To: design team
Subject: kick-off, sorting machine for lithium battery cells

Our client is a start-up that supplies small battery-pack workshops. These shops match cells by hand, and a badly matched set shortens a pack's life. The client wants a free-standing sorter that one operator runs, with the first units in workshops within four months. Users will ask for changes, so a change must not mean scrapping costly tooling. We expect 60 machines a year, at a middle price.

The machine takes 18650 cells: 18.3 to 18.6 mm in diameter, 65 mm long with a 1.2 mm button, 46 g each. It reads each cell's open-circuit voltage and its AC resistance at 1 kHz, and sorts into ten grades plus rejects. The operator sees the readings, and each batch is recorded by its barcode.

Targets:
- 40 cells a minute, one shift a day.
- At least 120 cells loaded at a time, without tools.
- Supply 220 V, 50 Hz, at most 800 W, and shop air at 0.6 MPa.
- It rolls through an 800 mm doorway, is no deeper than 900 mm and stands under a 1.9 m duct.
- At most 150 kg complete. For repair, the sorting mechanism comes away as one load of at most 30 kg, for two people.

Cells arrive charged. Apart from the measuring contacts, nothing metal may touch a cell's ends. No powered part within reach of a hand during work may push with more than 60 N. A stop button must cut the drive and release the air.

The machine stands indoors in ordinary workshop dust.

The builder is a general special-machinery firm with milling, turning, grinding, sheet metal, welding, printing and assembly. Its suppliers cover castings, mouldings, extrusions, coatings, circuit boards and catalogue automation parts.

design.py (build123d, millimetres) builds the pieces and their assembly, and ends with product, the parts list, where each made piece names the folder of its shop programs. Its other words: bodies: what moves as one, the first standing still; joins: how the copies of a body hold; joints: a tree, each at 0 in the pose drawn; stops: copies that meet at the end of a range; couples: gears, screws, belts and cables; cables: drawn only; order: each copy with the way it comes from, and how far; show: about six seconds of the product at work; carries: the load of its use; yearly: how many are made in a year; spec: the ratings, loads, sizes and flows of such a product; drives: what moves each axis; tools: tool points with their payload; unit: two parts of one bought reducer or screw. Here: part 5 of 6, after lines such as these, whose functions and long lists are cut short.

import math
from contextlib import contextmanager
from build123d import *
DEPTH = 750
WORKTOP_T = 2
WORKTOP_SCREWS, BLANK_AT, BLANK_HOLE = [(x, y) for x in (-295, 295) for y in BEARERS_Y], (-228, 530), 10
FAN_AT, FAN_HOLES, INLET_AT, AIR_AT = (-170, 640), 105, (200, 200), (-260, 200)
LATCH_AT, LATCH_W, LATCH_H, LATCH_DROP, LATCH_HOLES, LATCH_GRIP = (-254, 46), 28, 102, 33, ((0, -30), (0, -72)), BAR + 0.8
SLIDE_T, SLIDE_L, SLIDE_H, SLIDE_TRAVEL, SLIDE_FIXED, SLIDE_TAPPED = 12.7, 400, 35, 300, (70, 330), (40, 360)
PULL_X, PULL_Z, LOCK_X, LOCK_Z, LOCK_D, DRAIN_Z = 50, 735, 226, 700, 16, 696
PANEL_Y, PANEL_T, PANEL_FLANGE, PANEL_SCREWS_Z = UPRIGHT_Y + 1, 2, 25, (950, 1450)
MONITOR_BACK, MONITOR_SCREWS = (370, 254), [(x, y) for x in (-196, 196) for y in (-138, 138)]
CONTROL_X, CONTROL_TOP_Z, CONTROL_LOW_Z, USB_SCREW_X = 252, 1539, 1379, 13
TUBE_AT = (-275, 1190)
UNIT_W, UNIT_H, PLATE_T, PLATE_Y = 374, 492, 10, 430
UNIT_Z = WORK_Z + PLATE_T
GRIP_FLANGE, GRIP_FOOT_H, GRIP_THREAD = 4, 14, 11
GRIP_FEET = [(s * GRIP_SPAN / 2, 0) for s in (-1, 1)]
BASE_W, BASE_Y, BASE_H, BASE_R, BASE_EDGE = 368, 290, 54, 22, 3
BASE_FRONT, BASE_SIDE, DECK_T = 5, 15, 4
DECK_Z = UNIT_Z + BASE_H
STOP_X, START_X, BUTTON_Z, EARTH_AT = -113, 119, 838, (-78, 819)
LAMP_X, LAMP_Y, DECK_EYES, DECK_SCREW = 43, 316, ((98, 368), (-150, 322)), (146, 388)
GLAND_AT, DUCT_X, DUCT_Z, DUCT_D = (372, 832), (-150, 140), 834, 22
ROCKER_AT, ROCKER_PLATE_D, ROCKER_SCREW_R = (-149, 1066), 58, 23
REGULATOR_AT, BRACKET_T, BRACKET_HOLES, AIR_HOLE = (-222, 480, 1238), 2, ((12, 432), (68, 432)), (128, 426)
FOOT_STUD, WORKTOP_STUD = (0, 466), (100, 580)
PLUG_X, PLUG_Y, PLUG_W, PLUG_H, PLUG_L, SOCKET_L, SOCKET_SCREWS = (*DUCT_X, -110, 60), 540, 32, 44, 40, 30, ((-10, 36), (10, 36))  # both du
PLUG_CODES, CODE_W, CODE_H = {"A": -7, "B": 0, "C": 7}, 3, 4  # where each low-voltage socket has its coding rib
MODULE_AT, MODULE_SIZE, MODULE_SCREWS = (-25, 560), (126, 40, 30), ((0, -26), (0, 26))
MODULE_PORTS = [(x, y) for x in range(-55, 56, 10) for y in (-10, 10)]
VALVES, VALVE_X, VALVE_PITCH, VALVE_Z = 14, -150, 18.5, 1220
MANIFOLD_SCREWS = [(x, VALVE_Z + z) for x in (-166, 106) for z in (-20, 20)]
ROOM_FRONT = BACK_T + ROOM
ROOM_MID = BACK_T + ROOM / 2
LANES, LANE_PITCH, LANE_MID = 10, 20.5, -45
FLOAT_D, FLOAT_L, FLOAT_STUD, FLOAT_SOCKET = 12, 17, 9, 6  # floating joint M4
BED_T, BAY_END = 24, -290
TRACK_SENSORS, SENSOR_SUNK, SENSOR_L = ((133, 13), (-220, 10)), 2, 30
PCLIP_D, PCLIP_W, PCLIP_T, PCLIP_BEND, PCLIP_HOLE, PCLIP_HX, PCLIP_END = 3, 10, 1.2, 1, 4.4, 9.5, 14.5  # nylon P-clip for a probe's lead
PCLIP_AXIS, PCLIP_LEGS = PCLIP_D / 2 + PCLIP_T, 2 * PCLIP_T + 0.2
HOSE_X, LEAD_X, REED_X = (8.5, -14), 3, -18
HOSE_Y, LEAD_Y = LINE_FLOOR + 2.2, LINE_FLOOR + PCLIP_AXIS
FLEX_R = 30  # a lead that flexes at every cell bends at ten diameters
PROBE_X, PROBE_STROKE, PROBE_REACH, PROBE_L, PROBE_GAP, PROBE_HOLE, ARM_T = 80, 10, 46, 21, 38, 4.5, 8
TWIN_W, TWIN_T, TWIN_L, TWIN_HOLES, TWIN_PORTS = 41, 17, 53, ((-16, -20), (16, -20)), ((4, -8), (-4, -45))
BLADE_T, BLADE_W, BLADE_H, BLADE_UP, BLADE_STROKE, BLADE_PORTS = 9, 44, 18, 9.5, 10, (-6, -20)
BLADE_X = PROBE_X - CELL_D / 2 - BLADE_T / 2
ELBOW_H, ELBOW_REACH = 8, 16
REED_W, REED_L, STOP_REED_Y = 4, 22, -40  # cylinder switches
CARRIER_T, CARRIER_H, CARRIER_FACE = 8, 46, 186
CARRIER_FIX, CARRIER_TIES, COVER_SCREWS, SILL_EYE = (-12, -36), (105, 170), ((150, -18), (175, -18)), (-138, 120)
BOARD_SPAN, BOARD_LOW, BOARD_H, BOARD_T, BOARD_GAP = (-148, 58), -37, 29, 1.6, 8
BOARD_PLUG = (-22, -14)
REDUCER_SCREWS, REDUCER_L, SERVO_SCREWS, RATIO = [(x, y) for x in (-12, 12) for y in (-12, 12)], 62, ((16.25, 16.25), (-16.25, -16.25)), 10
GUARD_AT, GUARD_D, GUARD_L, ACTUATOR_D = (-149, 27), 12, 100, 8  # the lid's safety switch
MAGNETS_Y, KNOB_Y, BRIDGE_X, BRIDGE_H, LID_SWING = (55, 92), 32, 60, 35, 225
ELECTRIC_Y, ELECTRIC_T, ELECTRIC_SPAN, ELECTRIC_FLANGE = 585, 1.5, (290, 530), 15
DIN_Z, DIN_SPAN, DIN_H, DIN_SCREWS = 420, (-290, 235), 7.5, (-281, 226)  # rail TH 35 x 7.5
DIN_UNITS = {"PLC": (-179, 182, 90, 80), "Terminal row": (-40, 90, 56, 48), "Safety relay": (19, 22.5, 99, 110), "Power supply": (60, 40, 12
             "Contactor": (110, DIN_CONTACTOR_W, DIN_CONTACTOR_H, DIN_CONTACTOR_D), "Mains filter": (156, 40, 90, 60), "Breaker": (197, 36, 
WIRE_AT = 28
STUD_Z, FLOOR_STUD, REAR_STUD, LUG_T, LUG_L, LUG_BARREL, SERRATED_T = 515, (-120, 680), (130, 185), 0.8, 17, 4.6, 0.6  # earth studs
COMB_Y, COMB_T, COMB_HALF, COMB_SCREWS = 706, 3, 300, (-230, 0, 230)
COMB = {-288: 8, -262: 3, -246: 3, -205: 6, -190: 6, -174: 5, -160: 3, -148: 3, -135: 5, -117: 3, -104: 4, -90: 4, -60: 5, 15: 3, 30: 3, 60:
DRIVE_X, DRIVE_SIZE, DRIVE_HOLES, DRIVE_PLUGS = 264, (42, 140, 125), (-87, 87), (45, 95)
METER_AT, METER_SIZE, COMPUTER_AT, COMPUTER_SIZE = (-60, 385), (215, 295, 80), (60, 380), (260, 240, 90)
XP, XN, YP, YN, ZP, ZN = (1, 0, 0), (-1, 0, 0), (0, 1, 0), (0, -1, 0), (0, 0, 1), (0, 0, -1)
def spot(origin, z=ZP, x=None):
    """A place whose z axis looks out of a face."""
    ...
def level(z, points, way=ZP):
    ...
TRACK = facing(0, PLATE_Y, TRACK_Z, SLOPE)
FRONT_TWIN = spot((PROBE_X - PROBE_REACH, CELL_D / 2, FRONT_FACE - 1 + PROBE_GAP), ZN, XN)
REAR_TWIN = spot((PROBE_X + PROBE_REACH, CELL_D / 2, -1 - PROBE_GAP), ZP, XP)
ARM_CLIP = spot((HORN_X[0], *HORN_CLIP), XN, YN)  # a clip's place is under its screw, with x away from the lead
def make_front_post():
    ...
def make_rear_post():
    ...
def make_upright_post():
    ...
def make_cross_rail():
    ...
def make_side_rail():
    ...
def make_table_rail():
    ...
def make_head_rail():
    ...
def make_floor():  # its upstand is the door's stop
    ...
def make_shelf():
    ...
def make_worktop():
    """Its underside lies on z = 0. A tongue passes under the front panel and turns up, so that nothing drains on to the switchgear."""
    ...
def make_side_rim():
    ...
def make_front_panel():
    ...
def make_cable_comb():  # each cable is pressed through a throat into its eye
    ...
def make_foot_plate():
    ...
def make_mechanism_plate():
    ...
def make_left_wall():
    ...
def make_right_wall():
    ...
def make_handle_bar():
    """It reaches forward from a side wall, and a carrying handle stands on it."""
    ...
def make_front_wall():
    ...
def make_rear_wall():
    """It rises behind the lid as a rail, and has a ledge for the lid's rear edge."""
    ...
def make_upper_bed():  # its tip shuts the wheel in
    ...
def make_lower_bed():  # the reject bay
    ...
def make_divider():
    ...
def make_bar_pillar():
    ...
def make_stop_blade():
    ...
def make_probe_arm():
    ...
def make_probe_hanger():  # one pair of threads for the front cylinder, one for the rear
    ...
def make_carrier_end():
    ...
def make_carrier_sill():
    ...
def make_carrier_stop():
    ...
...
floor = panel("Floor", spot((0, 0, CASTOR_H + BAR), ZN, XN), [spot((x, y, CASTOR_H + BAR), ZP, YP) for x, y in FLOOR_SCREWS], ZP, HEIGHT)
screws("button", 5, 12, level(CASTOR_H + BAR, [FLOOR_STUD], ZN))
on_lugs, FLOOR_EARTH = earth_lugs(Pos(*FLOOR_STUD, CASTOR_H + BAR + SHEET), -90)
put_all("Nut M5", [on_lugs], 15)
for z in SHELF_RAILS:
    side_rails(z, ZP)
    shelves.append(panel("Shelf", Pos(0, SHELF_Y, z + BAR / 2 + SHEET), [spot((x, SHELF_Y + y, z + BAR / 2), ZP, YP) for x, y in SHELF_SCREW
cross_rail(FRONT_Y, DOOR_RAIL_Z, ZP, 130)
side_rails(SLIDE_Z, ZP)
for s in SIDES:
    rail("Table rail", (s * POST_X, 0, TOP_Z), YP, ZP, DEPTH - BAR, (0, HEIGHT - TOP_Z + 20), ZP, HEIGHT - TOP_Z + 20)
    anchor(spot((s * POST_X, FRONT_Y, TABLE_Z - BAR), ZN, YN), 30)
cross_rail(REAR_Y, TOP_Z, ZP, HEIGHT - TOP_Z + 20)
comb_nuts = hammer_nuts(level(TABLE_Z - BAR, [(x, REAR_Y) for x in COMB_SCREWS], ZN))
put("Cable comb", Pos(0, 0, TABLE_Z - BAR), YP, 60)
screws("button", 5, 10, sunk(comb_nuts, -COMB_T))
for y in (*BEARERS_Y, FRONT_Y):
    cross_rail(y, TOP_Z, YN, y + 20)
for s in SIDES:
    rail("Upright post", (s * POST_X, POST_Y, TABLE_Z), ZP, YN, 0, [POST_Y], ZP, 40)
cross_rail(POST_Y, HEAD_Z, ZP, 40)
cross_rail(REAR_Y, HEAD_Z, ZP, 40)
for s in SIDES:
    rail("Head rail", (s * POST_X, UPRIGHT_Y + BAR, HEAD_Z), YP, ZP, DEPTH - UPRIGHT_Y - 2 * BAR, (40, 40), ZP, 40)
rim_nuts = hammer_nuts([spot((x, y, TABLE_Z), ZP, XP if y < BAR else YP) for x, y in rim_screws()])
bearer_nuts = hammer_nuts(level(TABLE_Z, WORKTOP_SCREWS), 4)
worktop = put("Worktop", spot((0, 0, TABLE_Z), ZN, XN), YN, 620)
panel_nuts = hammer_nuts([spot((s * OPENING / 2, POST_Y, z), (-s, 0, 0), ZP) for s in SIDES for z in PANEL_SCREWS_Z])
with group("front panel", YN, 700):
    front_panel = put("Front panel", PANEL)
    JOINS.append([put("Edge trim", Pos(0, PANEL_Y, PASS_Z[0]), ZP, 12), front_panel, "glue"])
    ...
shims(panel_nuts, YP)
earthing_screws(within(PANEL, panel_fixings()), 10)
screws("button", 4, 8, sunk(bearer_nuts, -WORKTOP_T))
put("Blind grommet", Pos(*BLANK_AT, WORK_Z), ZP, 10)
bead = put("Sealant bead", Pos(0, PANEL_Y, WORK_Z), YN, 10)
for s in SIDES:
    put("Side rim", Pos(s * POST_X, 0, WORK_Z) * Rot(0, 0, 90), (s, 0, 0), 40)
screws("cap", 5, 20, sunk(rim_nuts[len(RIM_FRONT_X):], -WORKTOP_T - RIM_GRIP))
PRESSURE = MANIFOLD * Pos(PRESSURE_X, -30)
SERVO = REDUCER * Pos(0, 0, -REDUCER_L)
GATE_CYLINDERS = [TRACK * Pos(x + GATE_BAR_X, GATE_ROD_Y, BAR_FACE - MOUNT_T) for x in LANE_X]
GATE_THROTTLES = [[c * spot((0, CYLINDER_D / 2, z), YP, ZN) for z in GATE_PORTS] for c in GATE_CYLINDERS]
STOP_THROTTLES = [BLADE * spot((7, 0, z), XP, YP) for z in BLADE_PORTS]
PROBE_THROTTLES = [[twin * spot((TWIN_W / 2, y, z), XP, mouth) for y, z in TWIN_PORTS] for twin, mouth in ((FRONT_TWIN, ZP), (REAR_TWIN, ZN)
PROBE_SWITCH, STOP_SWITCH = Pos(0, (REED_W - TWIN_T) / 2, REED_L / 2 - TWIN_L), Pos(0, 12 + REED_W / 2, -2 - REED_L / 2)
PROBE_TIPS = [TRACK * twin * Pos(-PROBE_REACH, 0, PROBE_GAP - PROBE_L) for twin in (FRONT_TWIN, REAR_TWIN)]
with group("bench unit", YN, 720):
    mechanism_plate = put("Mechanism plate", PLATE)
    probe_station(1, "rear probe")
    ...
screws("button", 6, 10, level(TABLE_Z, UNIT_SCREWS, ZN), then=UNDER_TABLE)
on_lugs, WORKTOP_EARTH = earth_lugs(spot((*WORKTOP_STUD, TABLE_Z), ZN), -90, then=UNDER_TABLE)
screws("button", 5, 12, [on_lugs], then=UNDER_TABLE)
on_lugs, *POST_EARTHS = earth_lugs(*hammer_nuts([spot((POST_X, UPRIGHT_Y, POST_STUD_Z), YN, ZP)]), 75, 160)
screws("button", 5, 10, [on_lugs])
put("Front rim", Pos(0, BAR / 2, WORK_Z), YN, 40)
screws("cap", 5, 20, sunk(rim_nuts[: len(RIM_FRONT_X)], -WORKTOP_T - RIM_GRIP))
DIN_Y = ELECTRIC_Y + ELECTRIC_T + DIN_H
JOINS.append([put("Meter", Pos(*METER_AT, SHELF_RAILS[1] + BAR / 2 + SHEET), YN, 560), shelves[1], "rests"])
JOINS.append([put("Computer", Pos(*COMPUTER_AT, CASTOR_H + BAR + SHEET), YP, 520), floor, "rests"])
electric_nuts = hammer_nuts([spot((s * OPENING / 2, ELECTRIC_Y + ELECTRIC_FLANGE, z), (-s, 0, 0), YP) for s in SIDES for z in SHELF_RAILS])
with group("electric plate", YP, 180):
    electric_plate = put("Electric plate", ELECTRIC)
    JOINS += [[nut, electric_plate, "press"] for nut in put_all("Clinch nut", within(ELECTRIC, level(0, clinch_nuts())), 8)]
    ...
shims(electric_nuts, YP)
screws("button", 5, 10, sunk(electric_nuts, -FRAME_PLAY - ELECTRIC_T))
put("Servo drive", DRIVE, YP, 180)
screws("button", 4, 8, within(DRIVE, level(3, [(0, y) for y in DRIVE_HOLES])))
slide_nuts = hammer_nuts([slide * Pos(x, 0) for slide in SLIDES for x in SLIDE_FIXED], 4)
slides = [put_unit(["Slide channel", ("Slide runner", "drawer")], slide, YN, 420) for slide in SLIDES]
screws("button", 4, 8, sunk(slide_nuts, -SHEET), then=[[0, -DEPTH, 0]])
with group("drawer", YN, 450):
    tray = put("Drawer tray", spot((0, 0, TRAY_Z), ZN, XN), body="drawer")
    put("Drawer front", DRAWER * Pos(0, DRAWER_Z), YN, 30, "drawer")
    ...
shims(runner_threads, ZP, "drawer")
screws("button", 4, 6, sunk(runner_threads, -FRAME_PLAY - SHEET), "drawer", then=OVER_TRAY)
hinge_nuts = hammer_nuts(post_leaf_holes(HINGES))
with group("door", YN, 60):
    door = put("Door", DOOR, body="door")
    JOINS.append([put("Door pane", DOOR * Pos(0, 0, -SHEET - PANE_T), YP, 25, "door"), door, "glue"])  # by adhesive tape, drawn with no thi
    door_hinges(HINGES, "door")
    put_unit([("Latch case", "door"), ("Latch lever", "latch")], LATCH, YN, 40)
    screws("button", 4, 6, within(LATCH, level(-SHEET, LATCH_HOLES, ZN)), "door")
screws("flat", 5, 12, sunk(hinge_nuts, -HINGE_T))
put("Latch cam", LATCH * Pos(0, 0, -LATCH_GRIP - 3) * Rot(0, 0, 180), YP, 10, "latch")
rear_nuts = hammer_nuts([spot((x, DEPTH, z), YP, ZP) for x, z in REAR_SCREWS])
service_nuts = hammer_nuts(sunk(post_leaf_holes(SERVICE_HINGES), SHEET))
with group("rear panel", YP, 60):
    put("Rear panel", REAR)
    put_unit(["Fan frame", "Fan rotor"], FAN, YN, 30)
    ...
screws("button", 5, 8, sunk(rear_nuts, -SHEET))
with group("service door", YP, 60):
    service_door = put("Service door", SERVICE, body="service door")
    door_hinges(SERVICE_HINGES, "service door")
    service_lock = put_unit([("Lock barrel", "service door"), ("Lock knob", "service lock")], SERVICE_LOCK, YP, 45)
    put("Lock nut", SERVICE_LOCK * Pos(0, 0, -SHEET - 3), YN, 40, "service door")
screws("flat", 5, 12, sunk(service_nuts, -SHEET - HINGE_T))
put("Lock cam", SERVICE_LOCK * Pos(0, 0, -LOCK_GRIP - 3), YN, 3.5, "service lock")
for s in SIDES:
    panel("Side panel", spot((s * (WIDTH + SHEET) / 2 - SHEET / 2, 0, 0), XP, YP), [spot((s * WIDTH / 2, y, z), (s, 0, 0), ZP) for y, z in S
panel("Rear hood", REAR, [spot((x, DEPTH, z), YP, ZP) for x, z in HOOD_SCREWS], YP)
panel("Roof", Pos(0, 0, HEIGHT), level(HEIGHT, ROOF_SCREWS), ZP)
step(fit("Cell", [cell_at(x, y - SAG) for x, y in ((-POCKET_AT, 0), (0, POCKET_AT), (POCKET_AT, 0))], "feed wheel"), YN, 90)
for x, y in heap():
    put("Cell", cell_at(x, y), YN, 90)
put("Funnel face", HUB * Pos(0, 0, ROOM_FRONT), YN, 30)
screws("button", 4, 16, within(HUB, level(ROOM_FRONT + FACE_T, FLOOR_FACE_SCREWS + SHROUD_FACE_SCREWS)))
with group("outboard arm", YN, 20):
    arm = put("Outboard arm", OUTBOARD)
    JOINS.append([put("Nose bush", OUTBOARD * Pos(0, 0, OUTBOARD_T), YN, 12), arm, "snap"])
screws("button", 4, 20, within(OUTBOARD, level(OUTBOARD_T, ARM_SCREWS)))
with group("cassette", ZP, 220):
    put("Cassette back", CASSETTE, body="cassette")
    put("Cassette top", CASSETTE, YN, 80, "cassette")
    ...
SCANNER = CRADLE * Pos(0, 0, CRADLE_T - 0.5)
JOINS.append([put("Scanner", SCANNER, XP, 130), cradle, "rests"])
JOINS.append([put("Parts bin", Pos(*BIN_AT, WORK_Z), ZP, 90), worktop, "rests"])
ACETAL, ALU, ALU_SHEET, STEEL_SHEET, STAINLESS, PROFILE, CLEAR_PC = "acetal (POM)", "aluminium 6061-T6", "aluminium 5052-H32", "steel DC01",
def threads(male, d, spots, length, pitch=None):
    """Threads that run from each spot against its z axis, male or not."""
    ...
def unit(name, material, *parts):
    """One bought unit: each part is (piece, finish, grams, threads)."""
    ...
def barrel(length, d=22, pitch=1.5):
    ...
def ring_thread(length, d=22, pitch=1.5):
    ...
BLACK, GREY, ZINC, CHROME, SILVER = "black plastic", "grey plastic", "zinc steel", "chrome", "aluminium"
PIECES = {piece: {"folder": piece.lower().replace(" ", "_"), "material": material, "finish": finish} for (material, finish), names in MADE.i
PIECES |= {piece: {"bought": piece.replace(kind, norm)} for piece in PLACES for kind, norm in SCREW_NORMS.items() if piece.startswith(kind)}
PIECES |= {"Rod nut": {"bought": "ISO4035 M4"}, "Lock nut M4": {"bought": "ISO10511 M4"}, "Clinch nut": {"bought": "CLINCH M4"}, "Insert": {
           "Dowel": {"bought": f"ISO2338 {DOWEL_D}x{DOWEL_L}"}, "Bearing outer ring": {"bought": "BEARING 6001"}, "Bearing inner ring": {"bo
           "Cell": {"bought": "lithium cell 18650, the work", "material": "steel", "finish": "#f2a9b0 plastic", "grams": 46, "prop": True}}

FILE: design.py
for parts in (
    unit("anchor connector 16 for profile 30, slot 8, M5", "zinc alloy", ("Anchor", ZINC, 10)),
    *[unit(f"hammer nut for profile 30, slot 8, M{m}, steel, with teeth that bite through the anodising", "mild steel", (f"Hammer nut M{m}", ZINC, 3.6, threads(False, m, [Pos(0, 0, 1.6)], 5.8))) for m in (4, 5)],
    unit("levelling castor 50, M8 stem, 100 kg", "aluminium and nylon", ("Castor", "#e8e4d8 paint", 480, threads(True, 8, [Pos(0, 0, 15)], 15))),
    unit("profile hinge 40 x 54, die-cast", "zinc alloy", ("Post leaf", CHROME, 34), ("Door leaf", CHROME, 26)),
    unit("flush swing latch 102 x 28 with key, push button and tongue", "zinc alloy", ("Latch case", CHROME, 95, threads(False, 4, level(0, LATCH_HOLES, ZN), 5.5)), ("Latch lever", CHROME, 55), ("Latch cam", ZINC, 20)),
    unit("cam lock 16 x 32 with keyed knob and tongue", "zinc alloy", ("Lock barrel", BLACK, 30, barrel(LOCK_GRIP - 0.1, LOCK_D, 1)), ("Lock knob", BLACK, 22), ("Lock cam", ZINC, 8)),
    unit("panel nut M16 x 1", "brass", ("Lock nut", "nickel", 3, threads(False, LOCK_D, [Pos(0, 0, 3)], 3, 1))),
    unit("drawer pull 100, aluminium grip between red posts", "aluminium and nylon", ("Pull post", "#b5202a plastic", 11, threads(False, 5, [spot((0, 0, 0), ZN)], 12)), ("Pull bar", SILVER, 40)),
    unit("ball bearing slide 35 x 400, 300 travel, 35 kg a pair", "steel", ("Slide channel", ZINC, 190), ("Slide runner", ZINC, 190, threads(False, 4, level(SLIDE_T, [(x, 0) for x in SLIDE_TAPPED]), 2))),
    unit("angled bow handle 10 x 100 with flanged feet, M6, 500 N", STAINLESS, ("Carrying handle", CHROME, 160, threads(False, 6, level(0, GRIP_FEET, ZN), GRIP_THREAD))),
    unit("bridge handle 120, M5 inserts", "pa6", ("Cassette handle", BLACK, 38, threads(False, 5, [spot((s * BRIDGE_X, 0, 0), YN) for s in SIDES], 12))),
    unit("butt hinge 54 x 36 x 1.5", STAINLESS, ("Top leaf", "stainless steel", 13), ("Lid leaf", "stainless steel", 12)),
    unit("quarter-turn catch with knob 26, tongue and detent, steel stud M3 x 3.5 with nylon patch", "zinc alloy", ("Catch pivot", CHROME, 5, threads(True, 3, [Pos()], 3.5)), ("Lid knob", CHROME, 30)),
    unit("press-in ball plunger 6 x 7, ball 5, 6 to 12 N", STAINLESS, ("Ball plunger", "stainless steel", 1)),
    unit("insulated magnetic pick for two 18650 cells, 10 N each", "abs", ("Cell pick", BLACK, 60)),
    unit("floating joint M4 for a 10 mm cylinder, 0.5 offset, 5 degrees", "steel", ("Floating joint", "nickel", 10, threads(True, 4, [Pos(0, 0, FLOAT_STUD)], FLOAT_STUD), threads(False, 4, [spot((0, 0, -FLOAT_L), ZN)], FLOAT_SOCKET))),
    unit("coded magnetic safety switch M12 x 100, two contacts, 24 V, with plug", "brass", ("Lid switch", "nickel", 45, threads(True, GUARD_D, [Pos(0, 0, GUARD_L)], GUARD_L, 1))),
    unit("coded magnet 8 x 3 for a safety switch", "neodymium", ("Coded magnet", "nickel", 1.1)),
    unit("insulating boot for a 31 x 25 rocker", "rubber", ("Rocker boot", "black rubber", 4)),
    unit("insulating boot for a 27.5 x 47.5 appliance inlet", "rubber", ("Inlet boot", "black rubber", 9)),
    *[unit(f"rectangular signal connector, 25 poles and screen, 50 V 5 A, coding {code}, surface housing and latched hood with cord grip", "pa66",
           (f"Unit socket {code}", GREY, 55), (f"Unit plug {code}", GREY, 50)) for code in PLUG_CODES],
    unit("round power connector, 4 poles and earth, 250 V 16 A, touch-proof, surface housing and latched hood with cord grip", "pa66",
         ("Unit socket 220 V", "orange plastic", 60), ("Unit plug 220 V", "orange plastic", 55)),
    unit("slotted shim 16 x 16 x 0.5, for screws to M5", STAINLESS, ("Shim", "stainless steel", 0.8)),
    unit("bead of neutral silicone sealant, black", "silicone rubber", ("Sealant bead", "black rubber", 2)),
    unit("blind rubber grommet for a 10 hole, watertight", "rubber", ("Blind grommet", "black rubber", 0.8)),
    unit("nylon P-clip 3 mm, 10 wide, M4, black", "pa6", ("Lead clip", BLACK, 0.5)),
    unit("remote input module 24 V, 24 inputs with keyed sensor plugs, RS-485", "pc", ("Input module", "light grey plastic", 140)),
    *[unit(f"serrated lock washer DIN 6798 A for M{m}", "spring steel", (f"Serrated washer M{m}", ZINC, 0.1)) for m in (3, 4)],
    unit("threaded magnet M5 x 8, neodymium in a steel shell, with thread lock", "steel", ("Threaded magnet", "nickel", 1.1, threads(True, 5, [Pos()], 8))),
    unit("serrated lock washer DIN 6798 A 5.3", "spring steel", ("Serrated washer", ZINC, 0.2)),
    unit("crimp ring terminal for a 5 mm stud, 2.5 mm2", "copper, tinned", ("Earth lug", "nickel", 1)),
    unit("cable gland M12 x 1.5, long thread", "pa6", ("Cable gland", BLACK, 4, threads(True, 12, [Pos()], BASE_SIDE, 1.5))),
    unit("parts bin 110 x 88 x 58", "polypropylene", ("Parts bin", "#f0dc14 plastic", 60)),
    unit("large washer DIN 9021 M8", "steel", ("Track washer", ZINC, 5)),
    unit("slotted large-head screw M6 x 20", STAINLESS, ("Bay screw", "stainless steel", 13, threads(True, 6, [Pos()], 20))),
    unit("aluminium spacer 5.3 x 10 x 8", "aluminium", ("Cradle spacer", SILVER, 1.2)),
    unit("male-female hexagon standoff M3 x 8 + 6, 5.5 across flats, brass", "brass", ("Board standoff", "brass", 1.8, threads(True, 3, [Pos(0, 0, -0.75)], 5.25), threads(False, 3, [Pos(0, 0, BOARD_GAP)], 6))),
    unit("rubber grommet for a 16 hole", "rubber", ("Panel grommet", "black rubber", 1.5)),
    unit("rubber grommet for a 12 hole", "rubber", ("Deck grommet", "black rubber", 1)),
    unit("rubber grommet for a 12 hole in an 8 mm wall", "rubber", ("Sill grommet", "black rubber", 1.3)),
    unit("rubber grommet for a 22 hole in a 10 mm wall", "rubber", ("Duct grommet", "black rubber", 3.5)),
    unit("self-adhesive edge trim for 2 mm sheet", "rubber", ("Edge trim", "black rubber", 15)),
    unit("shaft circlip DIN 471 12 x 1, groove 11.5 x 1.1", "spring steel", ("Circlip", "blackened steel", 0.5)),
    unit("parallel key DIN6885 A 4 x 4 x 20, steel C45", "steel C45", ("Key", "bright steel", 2.4)),
    unit("slit clip bush 10 x 12 for a 6 mm wall, plastic", "filled pa6 with solid lubricant", ("Nose bush", "dark grey plastic", 0.6)),
    unit("clamp coupling 25 x 28, bores 10, 6 N m", "aluminium", ("Coupling", SILVER, 30)),
    unit("planetary reducer 42, 10:1, 9 N m, with clamp hub", "steel and aluminium", ("Reducer case", SILVER, 270, threads(False, 4, level(0, REDUCER_SCREWS) + level(-REDUCER_L, SERVO_SCREWS, ZN), 9)),
         ("Reducer output", "bright steel", 70), ("Reducer input", "bright steel", 40)),
    unit("AC servo motor 40, 220 V 100 W, 0.32 N m, 3000 rpm, 17-bit encoder", "aluminium and steel", ("Servo case", "black paint", 370), ("Servo rotor", "bright steel", 110)),
    unit("round air cylinder ISO 6432 10 x 80, magnetic piston and two reed switches, 47 N at 6 bar", "stainless steel 304 and aluminium",
         ("Gate cylinder", SILVER, 44, threads(True, 12, [Pos(0, 0, CYLINDER_NOSE)], CYLINDER_NOSE), threads(False, 5, [spot((0, CYLINDER_D / 2, z), YP) for z in GATE_PORTS], 5)),
         ("Gate rod", CHROME, 16, threads(True, 4, [Pos(0, 0, CYLINDER_TIP)], 13)), ("Gate switch", BLACK, 3)),
    unit("twin-rod air cylinder 10 x 10 with reed switch, 94 N at 6 bar", "aluminium", ("Probe cylinder", SILVER, 85, threads(False, 5, [spot((TWIN_W / 2, y, z), XP) for y, z in TWIN_PORTS], 4)),
         ("Probe slide", SILVER, 36, threads(False, 3, level(PROBE_GAP - PROBE_L - ARM_T, [(-15, 0), (15, 0)]), 7)), ("Probe switch", BLACK, 1)),
    unit("miniature air cylinder 10 x 10 with reed switch, 47 N at 6 bar", "aluminium",
         ("Stop cylinder", SILVER, 22, threads(False, 3, level(0, [(0, -8.5), (0, 8.5)]), 7), threads(False, 5, [spot((7, 0, z), XP) for z in BLADE_PORTS], 4)),
         ("Stop rod", CHROME, 6, threads(False, 3, [Pos(0, 0, BED_T + BLADE_UP - BLADE_H)], 8)), ("Stop switch", BLACK, 1)),
    unit("throttle elbow M5, push-in 4, meter-out", "brass and pbt", ("Throttle", GREY, 7, threads(True, 5, [Pos()], 3.5))),
    unit("valve terminal, a supply and dump valve 3/2 and 13 solenoid valves 5/2, 24 V 2.5 W, push-in 4, silencers, two station regulators, pressure switch, 25-pole plug", "aluminium",
         ("Manifold", SILVER, 720), ("Dump valve", "light grey plastic", 110), ("Valve", "light grey plastic", 110), ("Valve regulator", SILVER, 30), ("Pressure switch", GREY, 25)),
    unit("filter regulator G1/4, 0.05 to 0.85 MPa, with gauge", "aluminium and polycarbonate", ("Regulator", "black paint", 210, threads(True, 30, [Pos(0, 0, 33)], 9, 1.5)),
         ("Regulator bowl", "clear", 25), ("Regulator ring", "#c81e28 plastic", 4, threads(False, 30, [Pos(0, 0, 7)], 7, 1.5))),
    unit("push-in bulkhead fitting for 8 tube, M16 x 1", "brass", ("Air inlet", "nickel", 28, barrel(20, LOCK_D, 1))),
    unit("coaxial four-wire spring probe M4, 3 A, 4 N", "brass, gilded", ("Probe", "gold", 2.5, threads(True, 4, [Pos()], ARM_T))),
    unit("diffuse light sensor M5 x 30, range 10 mm, 24 V, NPN", STAINLESS, ("Track sensor", "nickel", 5, threads(True, 5, [Pos(0, 0, SENSOR_L)], SENSOR_L, 0.5))),
    unit("inductive sensor M8, range 2 mm, 24 V, NPN", "brass", *[(piece, "nickel", 14, threads(True, 8, [Pos(0, 0, length)], length, 1)) for piece, length in (("Home sensor", 60), ("Cassette sensor", 30))]),
    unit("mushroom stop button 22 mm, head 40, key release, 2 NC, 3 A", "pa6", ("Stop body", BLACK, 14, barrel(13)), ("Stop head", "#e0202c plastic", 14), ("Stop lock", "nickel", 12),
         ("Stop nut", GREY, 4, ring_thread(6)), ("Stop contacts", GREY, 28)),
    unit("yellow ring 42 for a 22 mm stop button", "pvc", ("Stop collar", "#f2d010 plastic", 1.4)),
    unit("industrial push button 22 mm, momentary, flush, 1 NO", "pa66", ("Button barrel", CHROME, 12, threads(True, 22, [Pos(0, 0, -1)], 13, 1.5)), ("Button cap", "#18b48c plastic", 2.5), ("Button nut", GREY, 3, ring_thread(5)), ("Button contact", GREY, 19)),
    unit("selector switch 22 mm, 3 positions, the last with spring return, 2 NO", "pa6", ("Selector head", CHROME, 12, threads(True, 22, [Pos(0, 0, -2)], 14, 1.5)), ("Selector handle", BLACK, 7), ("Selector nut", GREY, 3, ring_thread(5)), ("Selector contact", GREY, 30)),
    unit("signal lamp 22 mm, LED, 24 V AC/DC, green, screw terminals", "pa6", ("Run lamp body", GREY, 14, barrel(27)), ("Run lamp lens", "#7ff0d2 plastic", 3.6), ("Run lamp nut", BLACK, 2, ring_thread(5))),
    *[unit(f"indicator lamp 19 mm, LED, 24 V DC, {colour.lower()}", "brass, nickel-plated", (f"{colour} lamp bezel", "nickel", 34, barrel(26, 19, 1)), (f"{colour} lamp lens", lens, 0.7), (f"{colour} lamp nut", "nickel", 3.5, ring_thread(3, 19, 1)))
      for colour, lens in (("Red", "#b4141e plastic"), ("Green", "#28f078 plastic"))],
    unit("lit rocker switch 31 x 25, cut-out 28.5 x 22, 2-pole, 16 A, 230 V", "pa66", ("Rocker housing", BLACK, 11), ("Rocker", "#f03c1e plastic", 3.8)),
    unit("IEC appliance inlet with switch and fuse, C14, 10 A, screwed", "pa6", ("Mains inlet", BLACK, 28), ("Inlet rocker", "red plastic", 1.5)),
    unit("axial fan 120 x 120 x 25, 24 V 4 W, 135 m3/h", "pbt, glass-filled", ("Fan frame", BLACK, 102), ("Fan rotor", "dark grey plastic", 70)),
    unit("flush-mount monitor 17 inch, 24 V 25 W", "steel and glass", ("Monitor", "#26282e paint", 3300, threads(False, 4, level(0, MONITOR_SCREWS, ZN), 6)), ("Screen", "#f4f8fc plastic", 430)),
    unit("panel USB socket, with the scanner's plug", "pvc", ("USB socket", "light grey plastic", 14)),
    unit("hand barcode scanner, USB 5 V", "abs", ("Scanner", BLACK, 150)),
    unit("keyboard with touch pad, wireless", "abs", ("Keyboard", BLACK, 420)),
    unit("battery tester, 1 kHz resistance and voltage, 220 V 15 W, RS-232", "steel", ("Meter", "light grey paint", 2400)),
    unit("industrial computer, 220 V 120 W", "steel", ("Computer", "black paint", 3200)),
    unit("DIN rail TH 35 x 7.5", "steel", ("DIN rail", ZINC, 170)),
    unit("PLC 24 V, 24 inputs, 24 transistor outputs 0.5 A, pulse output, RS-485", "pc", ("PLC", "light grey plastic", 650)),
    unit("row of 10 double terminal blocks 2.5 mm2, 24 A, with earth terminals and end clamps", "pa66", ("Terminal row", GREY, 170)),
    unit("safety relay 24 V, two channels, monitored reset, 3 NO 6 A, 1 NC", "pa66", ("Safety relay", "yellow plastic", 190)),
    unit("power supply 220 V to 24 V 5 A, DIN rail", "aluminium", ("Power supply", SILVER, 600)),
    unit("contactor 3-pole 9 A, coil 24 V DC", "PA6-GF30 V0", ("Contactor", GREY, 129.6)),
    unit("mains filter 250 V 6 A, DIN rail", "steel", ("Mains filter", ZINC, 260)),
    unit("residual-current breaker 2-pole C6, 30 mA", "pa66", ("Breaker", "white plastic", 220)),
    unit("servo drive 220 V 100 W, 1.1 A rated, 3.3 A peak", "aluminium and pc", ("Servo drive", "dark grey plastic", 800)),
):
    PIECES |= parts
PIECES["Lead clip"]["flexible"] = True

# Air, 6 bar: rear inlet, filter regulator, valve terminal. Its first valve lets the air in or dumps it; the others work the ten gates, the stop and the two probes, a hose to each port.
# The probes' two valves have regulators set to 2 bar, so that an arm closes with 31 N.
# Mains, 220 V 3.6 A: fused inlet, breaker C6, filter, lit rocker (both poles), terminal row. From there: power supply, meter, computer and, through the contactor, the servo drive.
# The tabs of inlet and rocker lie under boots. Breaker, relay, PLC and drive face the keyed service door.
# Earth: inlet straight to the terminal row; from it to studs on the rear panel, the floor, the worktop and the electric plate; from there to the foot plate's stud,
# and from this to the mechanism plate and both walls; straps go on to the button base and the upright post.
# The frame has its earth from the electric plate, the other panels, the housing's lid and the switch plate by a serrated washer each, and doors and drawer, which carry nothing live, by their hinges and slides.
# 24 V 5 A from the power supply, 3.4 A drawn: PLC, input module, safety relay, fan, monitor; by the PLC's outputs the valves (0.1 A each) and the three lamps; sensors and lane board.
# Servo motor: drive 1.1 A, 3.3 A peak, by a power cable of 4 x 0.5 mm2 and an encoder cable; no brake. The PLC sends pulses to the drive.
# PLC inputs, NPN, 21 of 24: home, cassette and two track sensors, the ten lane sensors of the board, selector, start button, the safety relay's signal contact,
# and the drive's ready, alarm, in-position and torque-limit outputs. The computer reads the meter and the scanner, and tells the PLC the grade.
# Input module, 24 inputs, by RS-485 to the PLC: each gate open and shut, both probes back, the stop up, and the pressure switch behind the dump valve.
# Stop button and lid switch: two contacts each, in series on the safety relay's two channels. It drops the contactor and the 24 V of the PLC's valve outputs, so that the air is dumped,
# and its signal contact ends the PLC's cycle. The selector's sprung position resets it, and nothing moves; the start button then purges the track, homes the wheel and begins anew.
# The bench unit's leads part at four plugs on its foot plate and at the plugs of servo, valves, sensors and input module. None of the four enters another's socket:
# 220 V has a round insert with its live contacts shrouded in the socket; the left duct's, the right duct's and the probes' are coded A, B and C.
# Probes: a screened pair each, force and sense, to the meter, 170 mm or more from the motor's cable in the comb.
# A cable of several cores is drawn to one of its terminals
CABLES = []
HOSE, TUBE, LEAD, MAINS, SIGNAL, EARTH = "#3c78c8 plastic", "#e6e2c8 plastic", "black rubber", "dark grey rubber", "grey rubber", "#a0be28 plastic"
SHAFT_Y, TRUNK_Y, DROP_Z, FAN_OUT_Z = DIN_Y + WIRE_AT, 712, 740, 600


def cable(d, finish, *corners, start=()):
    """A cable from corner to corner, bent round each at more than three diameters."""
    corners, radius = [Vector(*c) for c in corners], 3.3 * d
    heads = [(b - a).normalized() for a, b in zip(corners, corners[1:])]
    through = [(corners[0], heads[0])]
    for corner, a, b in zip(corners[1:], heads, heads[1:]):
        half = math.radians(a.get_angle(b)) / 2
        if half > 0.01:
            reach, rise = radius * math.tan(half), radius / math.cos(half) - radius
            through += [(corner - a * reach, a), *[(corner + (b - a).normalized() * rise, (a + b).normalized())] * (half > 0.45), (corner + b * reach, b)]
    through.append((corners[-1], heads[-1]))
    through = [*start, *[("cabinet", at, head) for at, head in through]]
    CABLES.append({"d": d, "finish": finish, "through": [[body, [round(v, 2) for v in at], [round(v, 4) + 0.0 for v in head]] for body, at, head in through]})


def on_track(*corners):
    return [point(TRACK, c) for c in corners]


def mouth(throttle, out=0):
    return point(throttle, (ELBOW_REACH - 5 + out, 0, ELBOW_H))


def to_valve(valve, port, y):
    """The last two corners of a hose: behind the valve, and in its port."""
    x, z = VALVE_X + valve * VALVE_PITCH, VALVE_Z + (2 * port - 1) * VALVE_PORT
    return (x, y, z), (x, PLATE_Y + PLATE_T + MANIFOLD_T + VALVE_T + 6, z)


def pole(name, i, s=1, out=0):
    """A terminal on top of a rail unit (s = 1) or under it."""
    x, w, h, _ = DIN_UNITS[name]
    return x + poles(w)[i], SHAFT_Y, DIN_Z + s * (h / 2 + out)


def combed(x, z):
    """From the height z down through an eye of the comb."""
    return (x, COMB_Y, z), (x, COMB_Y, DROP_Z)


def down_to(name, i, x, z):
    """Through the comb and on into a terminal."""
    to = pole(name, i)
    return *combed(x, z), (x, COMB_Y - 20, FAN_OUT_Z), (to[0], SHAFT_Y, FAN_OUT_Z - 80), to


def link(d, finish, a, b, s, reach, y=SHAFT_Y):
    """A bow over or under the rail, between two terminals."""
    a, b, z = pole(*a, s), pole(*b, s), DIN_Z + s * reach
    cable(d, finish, a, (*a[:2], z), *[((a[0] + b[0]) / 2, y, z)] * (y != SHAFT_Y), (*b[:2], z), b)


def drive_plug(k, s, out=0):
    return DRIVE_X, ELECTRIC_Y + ELECTRIC_T + DRIVE_PLUGS[k], DIN_Z + s * (DRIVE_SIZE[1] / 2 + 10 + out)


def rear_socket(at, size, x, z, y=None):
    return at[0] + x, y or at[1] + size[1] / 2, z


def meter(x, y=None, z=560):
    return rear_socket(METER_AT, METER_SIZE, x, z, y)


def computer(x, y=None, z=170):
    return rear_socket(COMPUTER_AT, COMPUTER_SIZE, x, z, y)


# Air
RX, RY, RZ = REGULATOR_AT
AIR_Y = PLATE_Y + PLATE_T + AIR_HOLE[0]
cable(8, TUBE, (AIR_AT[0], DEPTH - 12, AIR_AT[1]), (AIR_AT[0], COMB_Y, AIR_AT[1]), (-288, COMB_Y, 330), (-288, COMB_Y, 1000), (TUBE_AT[0], COMB_Y, TUBE_AT[1]), (TUBE_AT[0], 412, TUBE_AT[1]), (RX, 412, RZ), (RX, RY - 28, RZ))
cable(8, TUBE, (RX, RY + 28, RZ), (RX, AIR_Y, RZ), (VALVE_X, AIR_Y, RZ), (VALVE_X, AIR_Y - 8, 1130), (VALVE_X, 450, 1130), (VALVE_X, 450, VALVE_Z - 34))
for lane, throttles in enumerate(GATE_THROTTLES):
    for port, throttle in enumerate(throttles):
        cable(4, HOSE, mouth(throttle), mouth(throttle, 26), *to_valve(LANES - lane, port, mouth(throttle, 26)[1]))
for port, (throttle, y) in enumerate(zip(STOP_THROTTLES, (556, 566))):
    x, _, z = mouth(throttle)
    cable(4, HOSE, mouth(throttle), (x, y, z), *to_valve(LANES + 1, port, y))
FRONT_HOSES = ([(5.5, 13.2, 108), (HOSE_X[0], HOSE_Y, 94)], [(5.5, 5.2, 143), (HOSE_X[1], 5.2, 126), (HOSE_X[1], HOSE_Y, 95)])
for port, (throttle, corners) in enumerate(zip(PROBE_THROTTLES[0], FRONT_HOSES)):
    behind, valve = to_valve(LANES + 2, port, 532 + 10 * port)
    cable(4, HOSE, mouth(TRACK * throttle), *on_track(*corners, (HOSE_X[port], HOSE_Y, -30 - 20 * port)), (*behind[:2], 1140), behind, valve)
for port, (throttle, y) in enumerate(zip(PROBE_THROTTLES[1], (545, 578))):
    (x, _, z), (behind, valve) = mouth(TRACK * throttle), to_valve(LANES + 3, port, y)
    cable(4, HOSE, mouth(TRACK * throttle), (x, y, z), (behind[0], y, z + 10), behind, valve)

# Mains and 24 V
IX, IZ = INLET_AT
cable(6, MAINS, (IX, DEPTH - 31, IZ + 14), (IX, SHAFT_Y, IZ + 14), pole("Breaker", 2, -1, 60), pole("Breaker", 2, -1))
cable(3, EARTH, (IX, DEPTH - 31, IZ - 11.5), (IX, 680, IZ - 11.5), (pole("Terminal row", 6)[0], 660, 240), pole("Terminal row", 6, -1, 110), pole("Terminal row", 6, -1))
cable(3, EARTH, *PANEL_EARTH, (REAR_STUD[0], 700, 250), (pole("Terminal row", 8)[0], 700, 300), pole("Terminal row", 8, -1, 30), pole("Terminal row", 8, -1))
link(4, MAINS, ("Breaker", 1), ("Mains filter", 1), 1, 70)
for k, y in enumerate((488, 504)):
    tab, x, z = (ROCKER_AT[0], PLATE_Y + 24, ROCKER_AT[1] + 10 * k), PLUG_X[2], DUCT_Z + 14
    cable(6, MAINS, tab, (tab[0], y, tab[2]), (-168, y, 1010), (-168, y, 920), (x, y + 24, 890), (x, y + 24, UNIT_Z + PLUG_H))
    way_out = [(x - 5 + 10 * k, b, z) for b in (PLUG_Y + SOCKET_L, 625)]
    if k:
        cable(6, MAINS, *way_out, *down_to("Terminal row", 0, -190, z))
    else:
        under = pole("Mains filter", 0, -1)
        cable(6, MAINS, *way_out, (-205, COMB_Y, z), (-205, COMB_Y, 560), (-90, TRUNK_Y, 290), (under[0], TRUNK_Y, 290), (under[0], SHAFT_Y, 290), under)
link(4, MAINS, ("Terminal row", 6), ("Power supply", 0), 1, 84)
link(4, MAINS, ("Terminal row", 5), ("Contactor", 0), 1, 96)
link(4, LEAD, ("Power supply", 0), ("Terminal row", 9), -1, 84)
link(3, LEAD, ("Terminal row", 2), ("PLC", 19), -1, 64)
link(3, LEAD, ("Terminal row", 8), ("Safety relay", 0), 1, 68)
link(3, LEAD, ("Safety relay", 1), ("Contactor", 0), -1, 96)
link(3, LEAD, ("Safety relay", 0), ("PLC", 18), -1, 108)
link(3, SIGNAL, ("Safety relay", 1), ("PLC", 14), 1, 108)
cable(5, MAINS, pole("Contactor", 3, -1), (*pole("Contactor", 3, -1)[:2], 310), (pole("Contactor", 3, -1)[0] + 30, 660, 310), (*drive_plug(0, -1)[:2], 310), drive_plug(0, -1))
cable(5, SIGNAL, pole("PLC", 17, -1), (*pole("PLC", 17, -1)[:2], 268), (-60, drive_plug(1, -1)[1], 268), (*drive_plug(1, -1)[:2], 268), drive_plug(1, -1))  # 12 cores: pulses and enable out, four signals back
cable(6, MAINS, meter(35), meter(35, SHAFT_Y), pole("Terminal row", 4, 1, 50), pole("Terminal row", 4))
cable(6, MAINS, computer(-90), computer(-90, SHAFT_Y), pole("Terminal row", 4, -1, 130), pole("Terminal row", 4, -1))
cable(3, LEAD, (FAN_AT[0], DEPTH - 20, FAN_AT[1] - FAN_S / 2), (FAN_AT[0], DEPTH - 20, 550), pole("Terminal row", 1, 1, 55), pole("Terminal row", 1))
cable(3, EARTH, *SUPPLY_EARTH, pole("Terminal row", 9, 1, 22), pole("Terminal row", 9))
cable(3, EARTH, *UNIT_EARTH, *combed(153, 824)[::-1], (100, 615, 824), (100, 488, 824), (45, 488, 818), *FOOT_EARTHS[1][::-1])
cable(3, EARTH, *FOOT_EARTHS[0], (110, 456, 860), (*INNER_EARTH[0][:2], 860), INNER_EARTH[0])
cable(3, EARTH, *FOOT_EARTHS[3], (-120, 456, 860), (*LEFT_EARTH[0][:2], 860), LEFT_EARTH[0])
cable(3, EARTH, *FOOT_EARTHS[2], (-120, 476, 866), (-171, 476, 866), (-171, 476, 1085), *PLATE_EARTH[::-1])
cable(3, EARTH, *WORKTOP_EARTH, (WORKTOP_STUD[0], 650, 760), (pole("Terminal row", 7)[0], 650, FAN_OUT_Z), pole("Terminal row", 7, 1, 80), pole("Terminal row", 7))
cable(2, SIGNAL, *UPPER_EARTH, (222, 565, 1022), (265, 578, 992), *POST_EARTHS[0][::-1])
cable(2, SIGNAL, *LOWER_EARTH, (212, 485, 866), (245, 525, 856), (290, 580, 880), *POST_EARTHS[1][::-1])
cable(3, EARTH, pole("Terminal row", 7, -1), pole("Terminal row", 7, -1, 20), (FLOOR_STUD[0], 640, 340), (FLOOR_STUD[0], 640, FLOOR_EARTH[0][2]), FLOOR_EARTH[0])
cable(3, LEAD, *OUTER_EARTH, (OUTER_EARTH[0][0] + 2, 398, 895), (DECK_SCREW[0] + 42, *DECK_EARTH[0][1:]), DECK_EARTH[0])

# Feed drive and valves
for k, (x, z) in enumerate(((200, -45), (215, -84))):
    plug = point(SERVO, (0, -30, z))
    cable(COMB[x], (MAINS, SIGNAL)[k], plug, (*plug[:2], 980), *combed(x, 860), (*drive_plug(k, 1)[:2], FAN_OUT_Z), drive_plug(k, 1))
VALVE_PLUG = (MANIFOLD_SCREWS[-1][0] + 17, PLATE_Y + PLATE_T + MANIFOLD_T + 14, VALVE_Z)
cable(8, SIGNAL, VALVE_PLUG, (VALVE_PLUG[0], 722, VALVE_Z), (VALVE_PLUG[0], 722, 1020), *down_to("PLC", 19, 104, 900))
HOME_TAIL, SEATED_TAIL = point(HOME, (0, 0, 60)), point(SEATED, (0, 0, 30))
cable(3, LEAD, HOME_TAIL, (HOME_TAIL[0], 570, HOME_TAIL[2]), (165, 570, HOME_TAIL[2]), (165, 570, 900), *down_to("PLC", 18, 165, 900))
cable(3, LEAD, SEATED_TAIL, (SEATED_TAIL[0], 585, SEATED_TAIL[2]), (SEATED_TAIL[0], 585, 1245), *down_to("PLC", 11, -117, 1245))
GUARD_TAIL = point(GUARD, (0, 0, GUARD_L))
cable(4, LEAD, GUARD_TAIL, (GUARD_TAIL[0], 640, GUARD_TAIL[2]), *down_to("Safety relay", 0, -104, GUARD_TAIL[2]))


# Cylinder switches
def to_module(port):
    """The last two corners of a switch's lead: over its socket, and in it."""
    x, y = (a + b for a, b in zip(MODULE_AT, MODULE_PORTS[port]))
    return (x, y, UNIT_Z + MODULE_SIZE[2] + 25), (x, y, UNIT_Z + MODULE_SIZE[2] - 3)


for lane, place in enumerate(reversed(GATE_CYLINDERS)):
    for k, z in enumerate(GATE_SWITCHES):
        cable(2, LEAD, point(place, (0, -CYLINDER_TUBE / 2 - REED_W, z)), point(place, (0, -50, z)), *to_module(2 * lane + k))
FRONT_REED, REAR_REED = ([point(TRACK * twin * PROBE_SWITCH, (0, 0, -REED_L / 2 - out)) for out in (0, 8)] for twin in (FRONT_TWIN, REAR_TWIN))
cable(2, LEAD, *FRONT_REED, *on_track((REED_X, HOSE_Y, 183), (REED_X, HOSE_Y, -90), (52, HOSE_Y, -90), (52, -70, -90)), *to_module(2 * LANES))
cable(2, LEAD, *REAR_REED, (*REAR_REED[1][:2], 940), *to_module(2 * LANES + 1))
cable(2, LEAD, *on_track((BLADE_X, STOP_REED_Y, ROOM_MID - 12 - REED_W), (BLADE_X, STOP_REED_Y, -30), (BLADE_X, -80, -30)), *to_module(2 * LANES + 2))
cable(2, LEAD, point(PRESSURE, (0, -PRESSURE_H, -10)), point(PRESSURE, (0, -PRESSURE_H - 20, -10)), (62, 585, 1070), (62, 585, 910), *to_module(2 * LANES + 3))
cable(5, SIGNAL, (-60, MODULE_AT[1] + MODULE_SIZE[1] / 2, DUCT_Z), *down_to("PLC", 13, -60, DUCT_Z))


# Button base and track
def through_duct(k, x, z, name, i, eye):
    """Out of the base by one of its two ducts to the plug behind it. From the socket a second cable goes down to its terminal."""
    x, z = DUCT_X[k] + x, DUCT_Z + z
    cable(COMB[eye], LEAD, (x, PLUG_Y + SOCKET_L, z), (x, 620, z), *down_to(name, i, eye, z))
    return (x, 400, z), (x, PLUG_Y - PLUG_L, z)


(RIGHT_EYE, LEFT_EYE), SENSOR_TAIL = DECK_EYES, ROOM_FRONT + SENSOR_SUNK + SENSOR_L
cable(5, LEAD, (STOP_X - 17, BASE_Y + 38, BUTTON_Z - 5), (-155, BASE_Y + 38, BUTTON_Z - 5), *through_duct(0, -4, -4, "Safety relay", 0, -174))
cable(4, LEAD, (START_X + 14, BASE_Y + 52, BUTTON_Z - 10), (START_X + 14, BASE_Y + 70, BUTTON_Z - 10), *through_duct(1, 4, -4, "PLC", 12, 142))
cable(3, LEAD, (-LAMP_X, LAMP_Y, DECK_Z - 28), (-LAMP_X, LAMP_Y, 818), (-85, 346, 818), (-145, 346, 818), *through_duct(0, 4, -4, "PLC", 10, -148))
cable(3, LEAD, (LAMP_X, LAMP_Y, DECK_Z - 28), (LAMP_X, LAMP_Y, 818), (90, 346, 818), *through_duct(1, -4, -4, "PLC", 17, 120))
cable(5, LEAD, *on_track((*BOARD_PLUG, 99), (*BOARD_PLUG, SILL_EYE[1]), (SILL_EYE[0], BOARD_PLUG[1], SILL_EYE[1]), (SILL_EYE[0], -57, SILL_EYE[1])), (*LEFT_EYE, DECK_Z + 14), (*LEFT_EYE, DUCT_Z + 8), *through_duct(0, 4, 4, "PLC", 9, -135))
cable(3, LEAD, *on_track((*TRACK_SENSORS[0], SENSOR_TAIL), (*TRACK_SENSORS[0], SENSOR_TAIL + 12), (126, -52, 112), (112, -92, 92)), (*RIGHT_EYE, DECK_Z + 16), (*RIGHT_EYE, DUCT_Z + 4), (DUCT_X[1] - 4, 375, DUCT_Z + 4), *through_duct(1, -4, 4, "PLC", 16, 131))
cable(3, LEAD, *on_track((*TRACK_SENSORS[1], SENSOR_TAIL), (*TRACK_SENSORS[1], SENSOR_TAIL + 12), (-222, -55, 110)), (-255, 345, 868), (-250, *GLAND_AT), (DUCT_X[0] - 14, *GLAND_AT), *through_duct(0, -5, 4, "PLC", 8, -160))


# Probes
def on_arm(k, body):
    """A probe's lead from its tail through the clip on its arm: this length moves with the probe and doesn't flex."""
    tail = PROBE_TIPS[k] * Pos(0, 0, -ARM_T - 6)
    clip = PROBE_TIPS[k] * Pos(PROBE_REACH, 0, -ARM_T) * Pos(point(ARM_CLIP, (-PCLIP_HX, 0, PCLIP_AXIS)))
    return [(body, at, way(tail, ZN)) for at in (point(tail), point(clip, (0, 0, PCLIP_W / 2)), point(clip, (0, 0, -PCLIP_W / 2)))]


# The front lead rolls in a half circle round the hanger, to the clip in the trough; the rear one hangs in a bow over its plug
FRONT_LEAD, REAR_LEAD, PLUG_TOP = on_arm(0, "front probe"), on_arm(1, "rear probe"), UNIT_Z + PLUG_H
cable(3, "red rubber", *on_track((LEAD_X, LEAD_Y, PLATE_Y - FRONT_LEAD[-1][1][1]), (LEAD_X, LEAD_Y, -70), (61, LEAD_Y, -70)), (PLUG_X[3] - 6, 512, 890), (PLUG_X[3] - 6, 512, PLUG_TOP), start=FRONT_LEAD)
BOW = Vector(REAR_LEAD[-1][1]) + Vector(0, FLEX_R + PROBE_STROKE, -FLEX_R - PROBE_STROKE)
cable(3, LEAD, (PLUG_X[3] + 6, 512, PLUG_TOP + 10), (PLUG_X[3] + 6, 512, PLUG_TOP), start=[*REAR_LEAD, ("cabinet", BOW, ZN)])
for finish, s, eye, x, y in (("red rubber", -1, 15, 80, 615), (LEAD, 1, 30, 95, 608)):
    cable(3, finish, *[(PLUG_X[3] + 6 * s, b, DUCT_Z) for b in (PLUG_Y + SOCKET_L, 620)], *combed(eye, DUCT_Z), meter(x, y, 640), meter(x, y), meter(x))

# Front panel and computer
cable(3, LEAD, (-CONTROL_X + 6, PANEL_Y + 37, CONTROL_TOP_Z), *down_to("PLC", 2, -246, CONTROL_TOP_Z))
for s, name, i, eye in ((1, "PLC", 15, 252), (-1, "Safety relay", 1, 238)):
    cable(3, LEAD, (CONTROL_X + 10 * s, PANEL_Y + 44, CONTROL_LOW_Z - 15), *down_to(name, i, eye, CONTROL_LOW_Z - 15))
cable(4, LEAD, (-90, PANEL_Y + 45, 1350), *down_to("Terminal row", 2, -90, 1350))
for eye, start, x in ((-262, (-CONTROL_X - 10, PANEL_Y + 51, CONTROL_LOW_Z - 14), -115), (60, (60, PANEL_Y + 45, 1350), 0), (266, (CONTROL_X, PANEL_Y + 22, CONTROL_TOP_Z), 110)):
    cable(COMB[eye], LEAD, start, (start[0], TRUNK_Y, start[2]), *combed(eye, 880), computer(x, TRUNK_Y + 2, FAN_OUT_Z), computer(x, TRUNK_Y + 2), computer(x))
cable(4, SIGNAL, meter(-20), meter(-20, TRUNK_Y + 9), computer(-45, TRUNK_Y + 9), computer(-45))
cable(4, SIGNAL, pole("PLC", 14, -1), pole("PLC", 14, -1, 130), computer(-70, SHAFT_Y, 200), computer(-70, z=200))
cable(4, "grey rubber", point(SCANNER, (44, 0, -106)), point(SCANNER, (50, 0, -125)), (262, 520, 1040), (282, 560, 990), (270, 582, 1100), (CONTROL_X + 8, 560, 1400), (CONTROL_X, 552, CONTROL_TOP_Z), (CONTROL_X, PANEL_Y - 26, CONTROL_TOP_Z))

if __name__ == "__main__":
    assembly = Compound(children=[
        *[place * piece for piece in [make_front_post()] for place in PLACES["Front post"]],  # Front post
        *[place * piece for piece in [make_rear_post()] for place in PLACES["Rear post"]],  # Rear post
        *[place * piece for piece in [make_side_rail()] for place in PLACES["Side rail"]],  # Side rail
        *[place * piece for piece in [make_anchor()] for place in PLACES["Anchor"]],  # Anchor
        *[place * piece for piece in [make_cap_screw(5, 20)] for place in PLACES["Cap screw M5x20"]],  # Cap screw M5x20
        *[place * piece for piece in [make_hammer_nut(5)] for place in PLACES["Hammer nut M5"]],  # Hammer nut M5
        *[place * piece for piece in [make_cross_rail()] for place in PLACES["Cross rail"]],  # Cross rail
        *[place * piece for piece in [make_castor()] for place in PLACES["Castor"]],  # Castor
        *[place * piece for piece in [make_floor()] for place in PLACES["Floor"]],  # Floor
        *[place * piece for piece in [make_serrated_washer(5)] for place in PLACES["Serrated washer"]],  # Serrated washer
        *[place * piece for piece in [make_button_screw(5, 8)] for place in PLACES["Button screw M5x8"]],  # Button screw M5x8
        *[place * piece for piece in [make_button_screw(5, 12)] for place in PLACES["Button screw M5x12"]],  # Button screw M5x12
        *[place * piece for piece in [make_earth_lug()] for place in PLACES["Earth lug"]],  # Earth lug
        *[place * piece for piece in [make_nut(5)] for place in PLACES["Nut M5"]],  # Nut M5
        *[place * piece for piece in [make_shelf()] for place in PLACES["Shelf"]],  # Shelf
        *[place * piece for piece in [make_table_rail()] for place in PLACES["Table rail"]],  # Table rail
        *[place * piece for piece in [make_cable_comb()] for place in PLACES["Cable comb"]],  # Cable comb
        *[place * piece for piece in [make_button_screw(5, 10)] for place in PLACES["Button screw M5x10"]],  # Button screw M5x10
        *[place * piece for piece in [make_upright_post()] for place in PLACES["Upright post"]],  # Upright post
        *[place * piece for piece in [make_head_rail()] for place in PLACES["Head rail"]],  # Head rail
        *[place * piece for piece in [make_front_panel()] for place in PLACES["Front panel"]],  # Front panel
        *[place * piece for piece in [make_edge_trim()] for place in PLACES["Edge trim"]],  # Edge trim
        *[place * piece for piece in [make_shim()] for place in PLACES["Shim"]],  # Shim
        *[place * piece for piece in [make_sealant_bead()] for place in PLACES["Sealant bead"]],  # Sealant bead
        *[place * piece for piece in [make_grommet(BLANK_HOLE, WORKTOP_T, 0)] for place in PLACES["Blind grommet"]],  # Blind grommet
        *[place * piece for piece in [make_monitor()] for place in PLACES["Monitor"]],  # Monitor
        *[place * piece for piece in [make_screen()] for place in PLACES["Screen"]],  # Screen
        *[place * piece for piece in [make_button_screw(4, 6)] for place in PLACES["Button screw M4x6"]],  # Button screw M4x6
        *[place * piece for piece in [make_run_lamp_body()] for place in PLACES["Run lamp body"]],  # Run lamp body
        *[place * piece for piece in [make_run_lamp_lens()] for place in PLACES["Run lamp lens"]],  # Run lamp lens
        *[place * piece for piece in [make_ring_nut(5)] for place in PLACES["Run lamp nut"]],  # Run lamp nut
        *[place * piece for piece in [make_push_barrel()] for place in PLACES["Button barrel"]],  # Button barrel
        *[place * piece for piece in [make_push_button()] for place in PLACES["Button cap"]],  # Button cap
        *[place * piece for piece in [make_push_nut()] for place in PLACES["Button nut"]],  # Button nut
        *[place * piece for piece in [make_push_blocks()] for place in PLACES["Button contact"]],  # Button contact
        *[place * piece for piece in [make_selector_head()] for place in PLACES["Selector head"]],  # Selector head
        *[place * piece for piece in [make_selector_handle()] for place in PLACES["Selector handle"]],  # Selector handle
        *[place * piece for piece in [make_selector_nut()] for place in PLACES["Selector nut"]],  # Selector nut
        *[place * piece for piece in [make_selector_contacts()] for place in PLACES["Selector contact"]],  # Selector contact
        *[place * piece for piece in [make_usb_socket()] for place in PLACES["USB socket"]],  # USB socket
        *[place * piece for piece in [make_tapping_screw(2.9, 6.5)] for place in PLACES["Tapping screw 2.9x6.5"]],  # Tapping screw 2.9x6.5
        *[place * piece for piece in [make_grommet(16, PANEL_T, 11)] for place in PLACES["Panel grommet"]],  # Panel grommet
        *[place * piece for piece in [make_worktop()] for place in PLACES["Worktop"]],  # Worktop
        *[place * piece for piece in [make_side_rim()] for place in PLACES["Side rim"]],  # Side rim
        *[place * piece for piece in [make_mechanism_plate()] for place in PLACES["Mechanism plate"]],  # Mechanism plate
        *[place * piece for piece in [make_probe_hanger()] for place in PLACES["Probe hanger"]],  # Probe hanger
        *[place * piece for piece in [make_twin_body()] for place in PLACES["Probe cylinder"]],  # Probe cylinder
        *[place * piece for piece in [make_twin_slide()] for place in PLACES["Probe slide"]],  # Probe slide

        *[place * piece for piece in [make_reed_switch()] for place in PLACES["Probe switch"]],  # Probe switch
        *[place * piece for piece in [make_cap_screw(3, 20)] for place in PLACES["Cap screw M3x20"]],  # Cap screw M3x20
        *[place * piece for piece in [make_probe_arm()] for place in PLACES["Probe arm"]],  # Probe arm
        *[place * piece for piece in [make_cap_screw(3, 10)] for place in PLACES["Cap screw M3x10"]],  # Cap screw M3x10
        *[place * piece for piece in [make_probe()] for place in PLACES["Probe"]],  # Probe
        *[place * piece for piece in [make_throttle()] for place in PLACES["Throttle"]],  # Throttle
        *[place * piece for piece in [make_flat_screw(3, 16)] for place in PLACES["Flat screw M3x16"]],  # Flat screw M3x16
        *[place * piece for piece in [make_left_wall()] for place in PLACES["Left wall"]],  # Left wall
        *[place * piece for piece in [make_right_wall()] for place in PLACES["Right wall"]],  # Right wall
        *[place * piece for piece in [make_cap_screw(4, 16)] for place in PLACES["Cap screw M4x16"]],  # Cap screw M4x16
        *[place * piece for piece in [make_carrying_handle()] for place in PLACES["Carrying handle"]],  # Carrying handle
        *[place * piece for piece in [make_handle_bar()] for place in PLACES["Handle bar"]],  # Handle bar
        *[place * piece for piece in [make_button_screw(6, 25)] for place in PLACES["Button screw M6x25"]],  # Button screw M6x25
        *[place * piece for piece in [make_button_screw(5, 20)] for place in PLACES["Button screw M5x20"]],  # Button screw M5x20
        *[place * piece for piece in [make_foot_plate()] for place in PLACES["Foot plate"]],  # Foot plate
        *[place * piece for piece in [make_flat_screw(4, 20)] for place in PLACES["Flat screw M4x20"]],  # Flat screw M4x20
        *[place * piece for piece in [make_unit_socket("A")] for place in PLACES["Unit socket A"]],  # Unit socket A
        *[place * piece for piece in [make_unit_plug("A")] for place in PLACES["Unit plug A"]],  # Unit plug A
        *[place * piece for piece in [make_unit_socket("B")] for place in PLACES["Unit socket B"]],  # Unit socket B
        *[place * piece for piece in [make_unit_plug("B")] for place in PLACES["Unit plug B"]],  # Unit plug B
        *[place * piece for piece in [make_unit_socket("C")] for place in PLACES["Unit socket C"]],  # Unit socket C
        *[place * piece for piece in [make_unit_plug("C")] for place in PLACES["Unit plug C"]],  # Unit plug C
        *[place * piece for piece in [make_mains_socket()] for place in PLACES["Unit socket 220 V"]],  # Unit socket 220 V
        *[place * piece for piece in [make_mains_plug()] for place in PLACES["Unit plug 220 V"]],  # Unit plug 220 V
        *[place * piece for piece in [make_input_module()] for place in PLACES["Input module"]],  # Input module
        *[place * piece for piece in [make_button_screw(4, 10)] for place in PLACES["Button screw M4x10"]],  # Button screw M4x10
        *[place * piece for piece in [make_bar_pillar()] for place in PLACES["Bar pillar"]],  # Bar pillar
        *[place * piece for piece in [make_flat_screw(6, 20)] for place in PLACES["Flat screw M6x20"]],  # Flat screw M6x20
        *[place * piece for piece in [make_grommet(DUCT_D, PLATE_T, 18)] for place in PLACES["Duct grommet"]],  # Duct grommet
        *[place * piece for piece in [make_rear_wall()] for place in PLACES["Rear wall"]],  # Rear wall
        *[place * piece for piece in [make_upper_bed()] for place in PLACES["Upper bed"]],  # Upper bed
        *[place * piece for piece in [make_stop_cylinder()] for place in PLACES["Stop cylinder"]],  # Stop cylinder
        *[place * piece for piece in [make_stop_rod()] for place in PLACES["Stop rod"]],  # Stop rod
        *[place * piece for piece in [make_reed_switch()] for place in PLACES["Stop switch"]],  # Stop switch
        *[place * piece for piece in [make_flat_screw(3, 10)] for place in PLACES["Flat screw M3x10"]],  # Flat screw M3x10
        *[place * piece for piece in [make_stop_blade()] for place in PLACES["Stop blade"]],  # Stop blade
        *[place * piece for piece in [make_cap_screw(3, 16)] for place in PLACES["Cap screw M3x16"]],  # Cap screw M3x16
        *[place * piece for piece in [make_lower_bed()] for place in PLACES["Lower bed"]],  # Lower bed
        *[place * piece for piece in [make_divider()] for place in PLACES["Divider"]],  # Divider
        *[place * piece for piece in [make_front_wall()] for place in PLACES["Front wall"]],  # Front wall
        *[place * piece for piece in [make_insert()] for place in PLACES["Insert"]],  # Insert
        *[place * piece for piece in [make_pillar_standoff()] for place in PLACES["Board standoff"]],  # Board standoff
        *[place * piece for piece in [make_lane_board()] for place in PLACES["Lane board"]],  # Lane board
        *[place * piece for piece in [make_button_screw(3, 6)] for place in PLACES["Button screw M3x6"]],  # Button screw M3x6
        *[place * piece for piece in [make_carrier_stop()] for place in PLACES["Carrier stop"]],  # Carrier stop
        *[place * piece for piece in [make_cap_screw(3, 25)] for place in PLACES["Cap screw M3x25"]],  # Cap screw M3x25
        *[place * piece for piece in [make_carrier_sill()] for place in PLACES["Carrier sill"]],  # Carrier sill
        *[place * piece for piece in [make_grommet(12, CARRIER_T, 9)] for place in PLACES["Sill grommet"]],  # Sill grommet
        *[place * piece for piece in [make_carrier_end()] for place in PLACES["Carrier end"]],  # Carrier end
        *[place * piece for piece in [make_button_screw(3, 16)] for place in PLACES["Button screw M3x16"]],  # Button screw M3x16
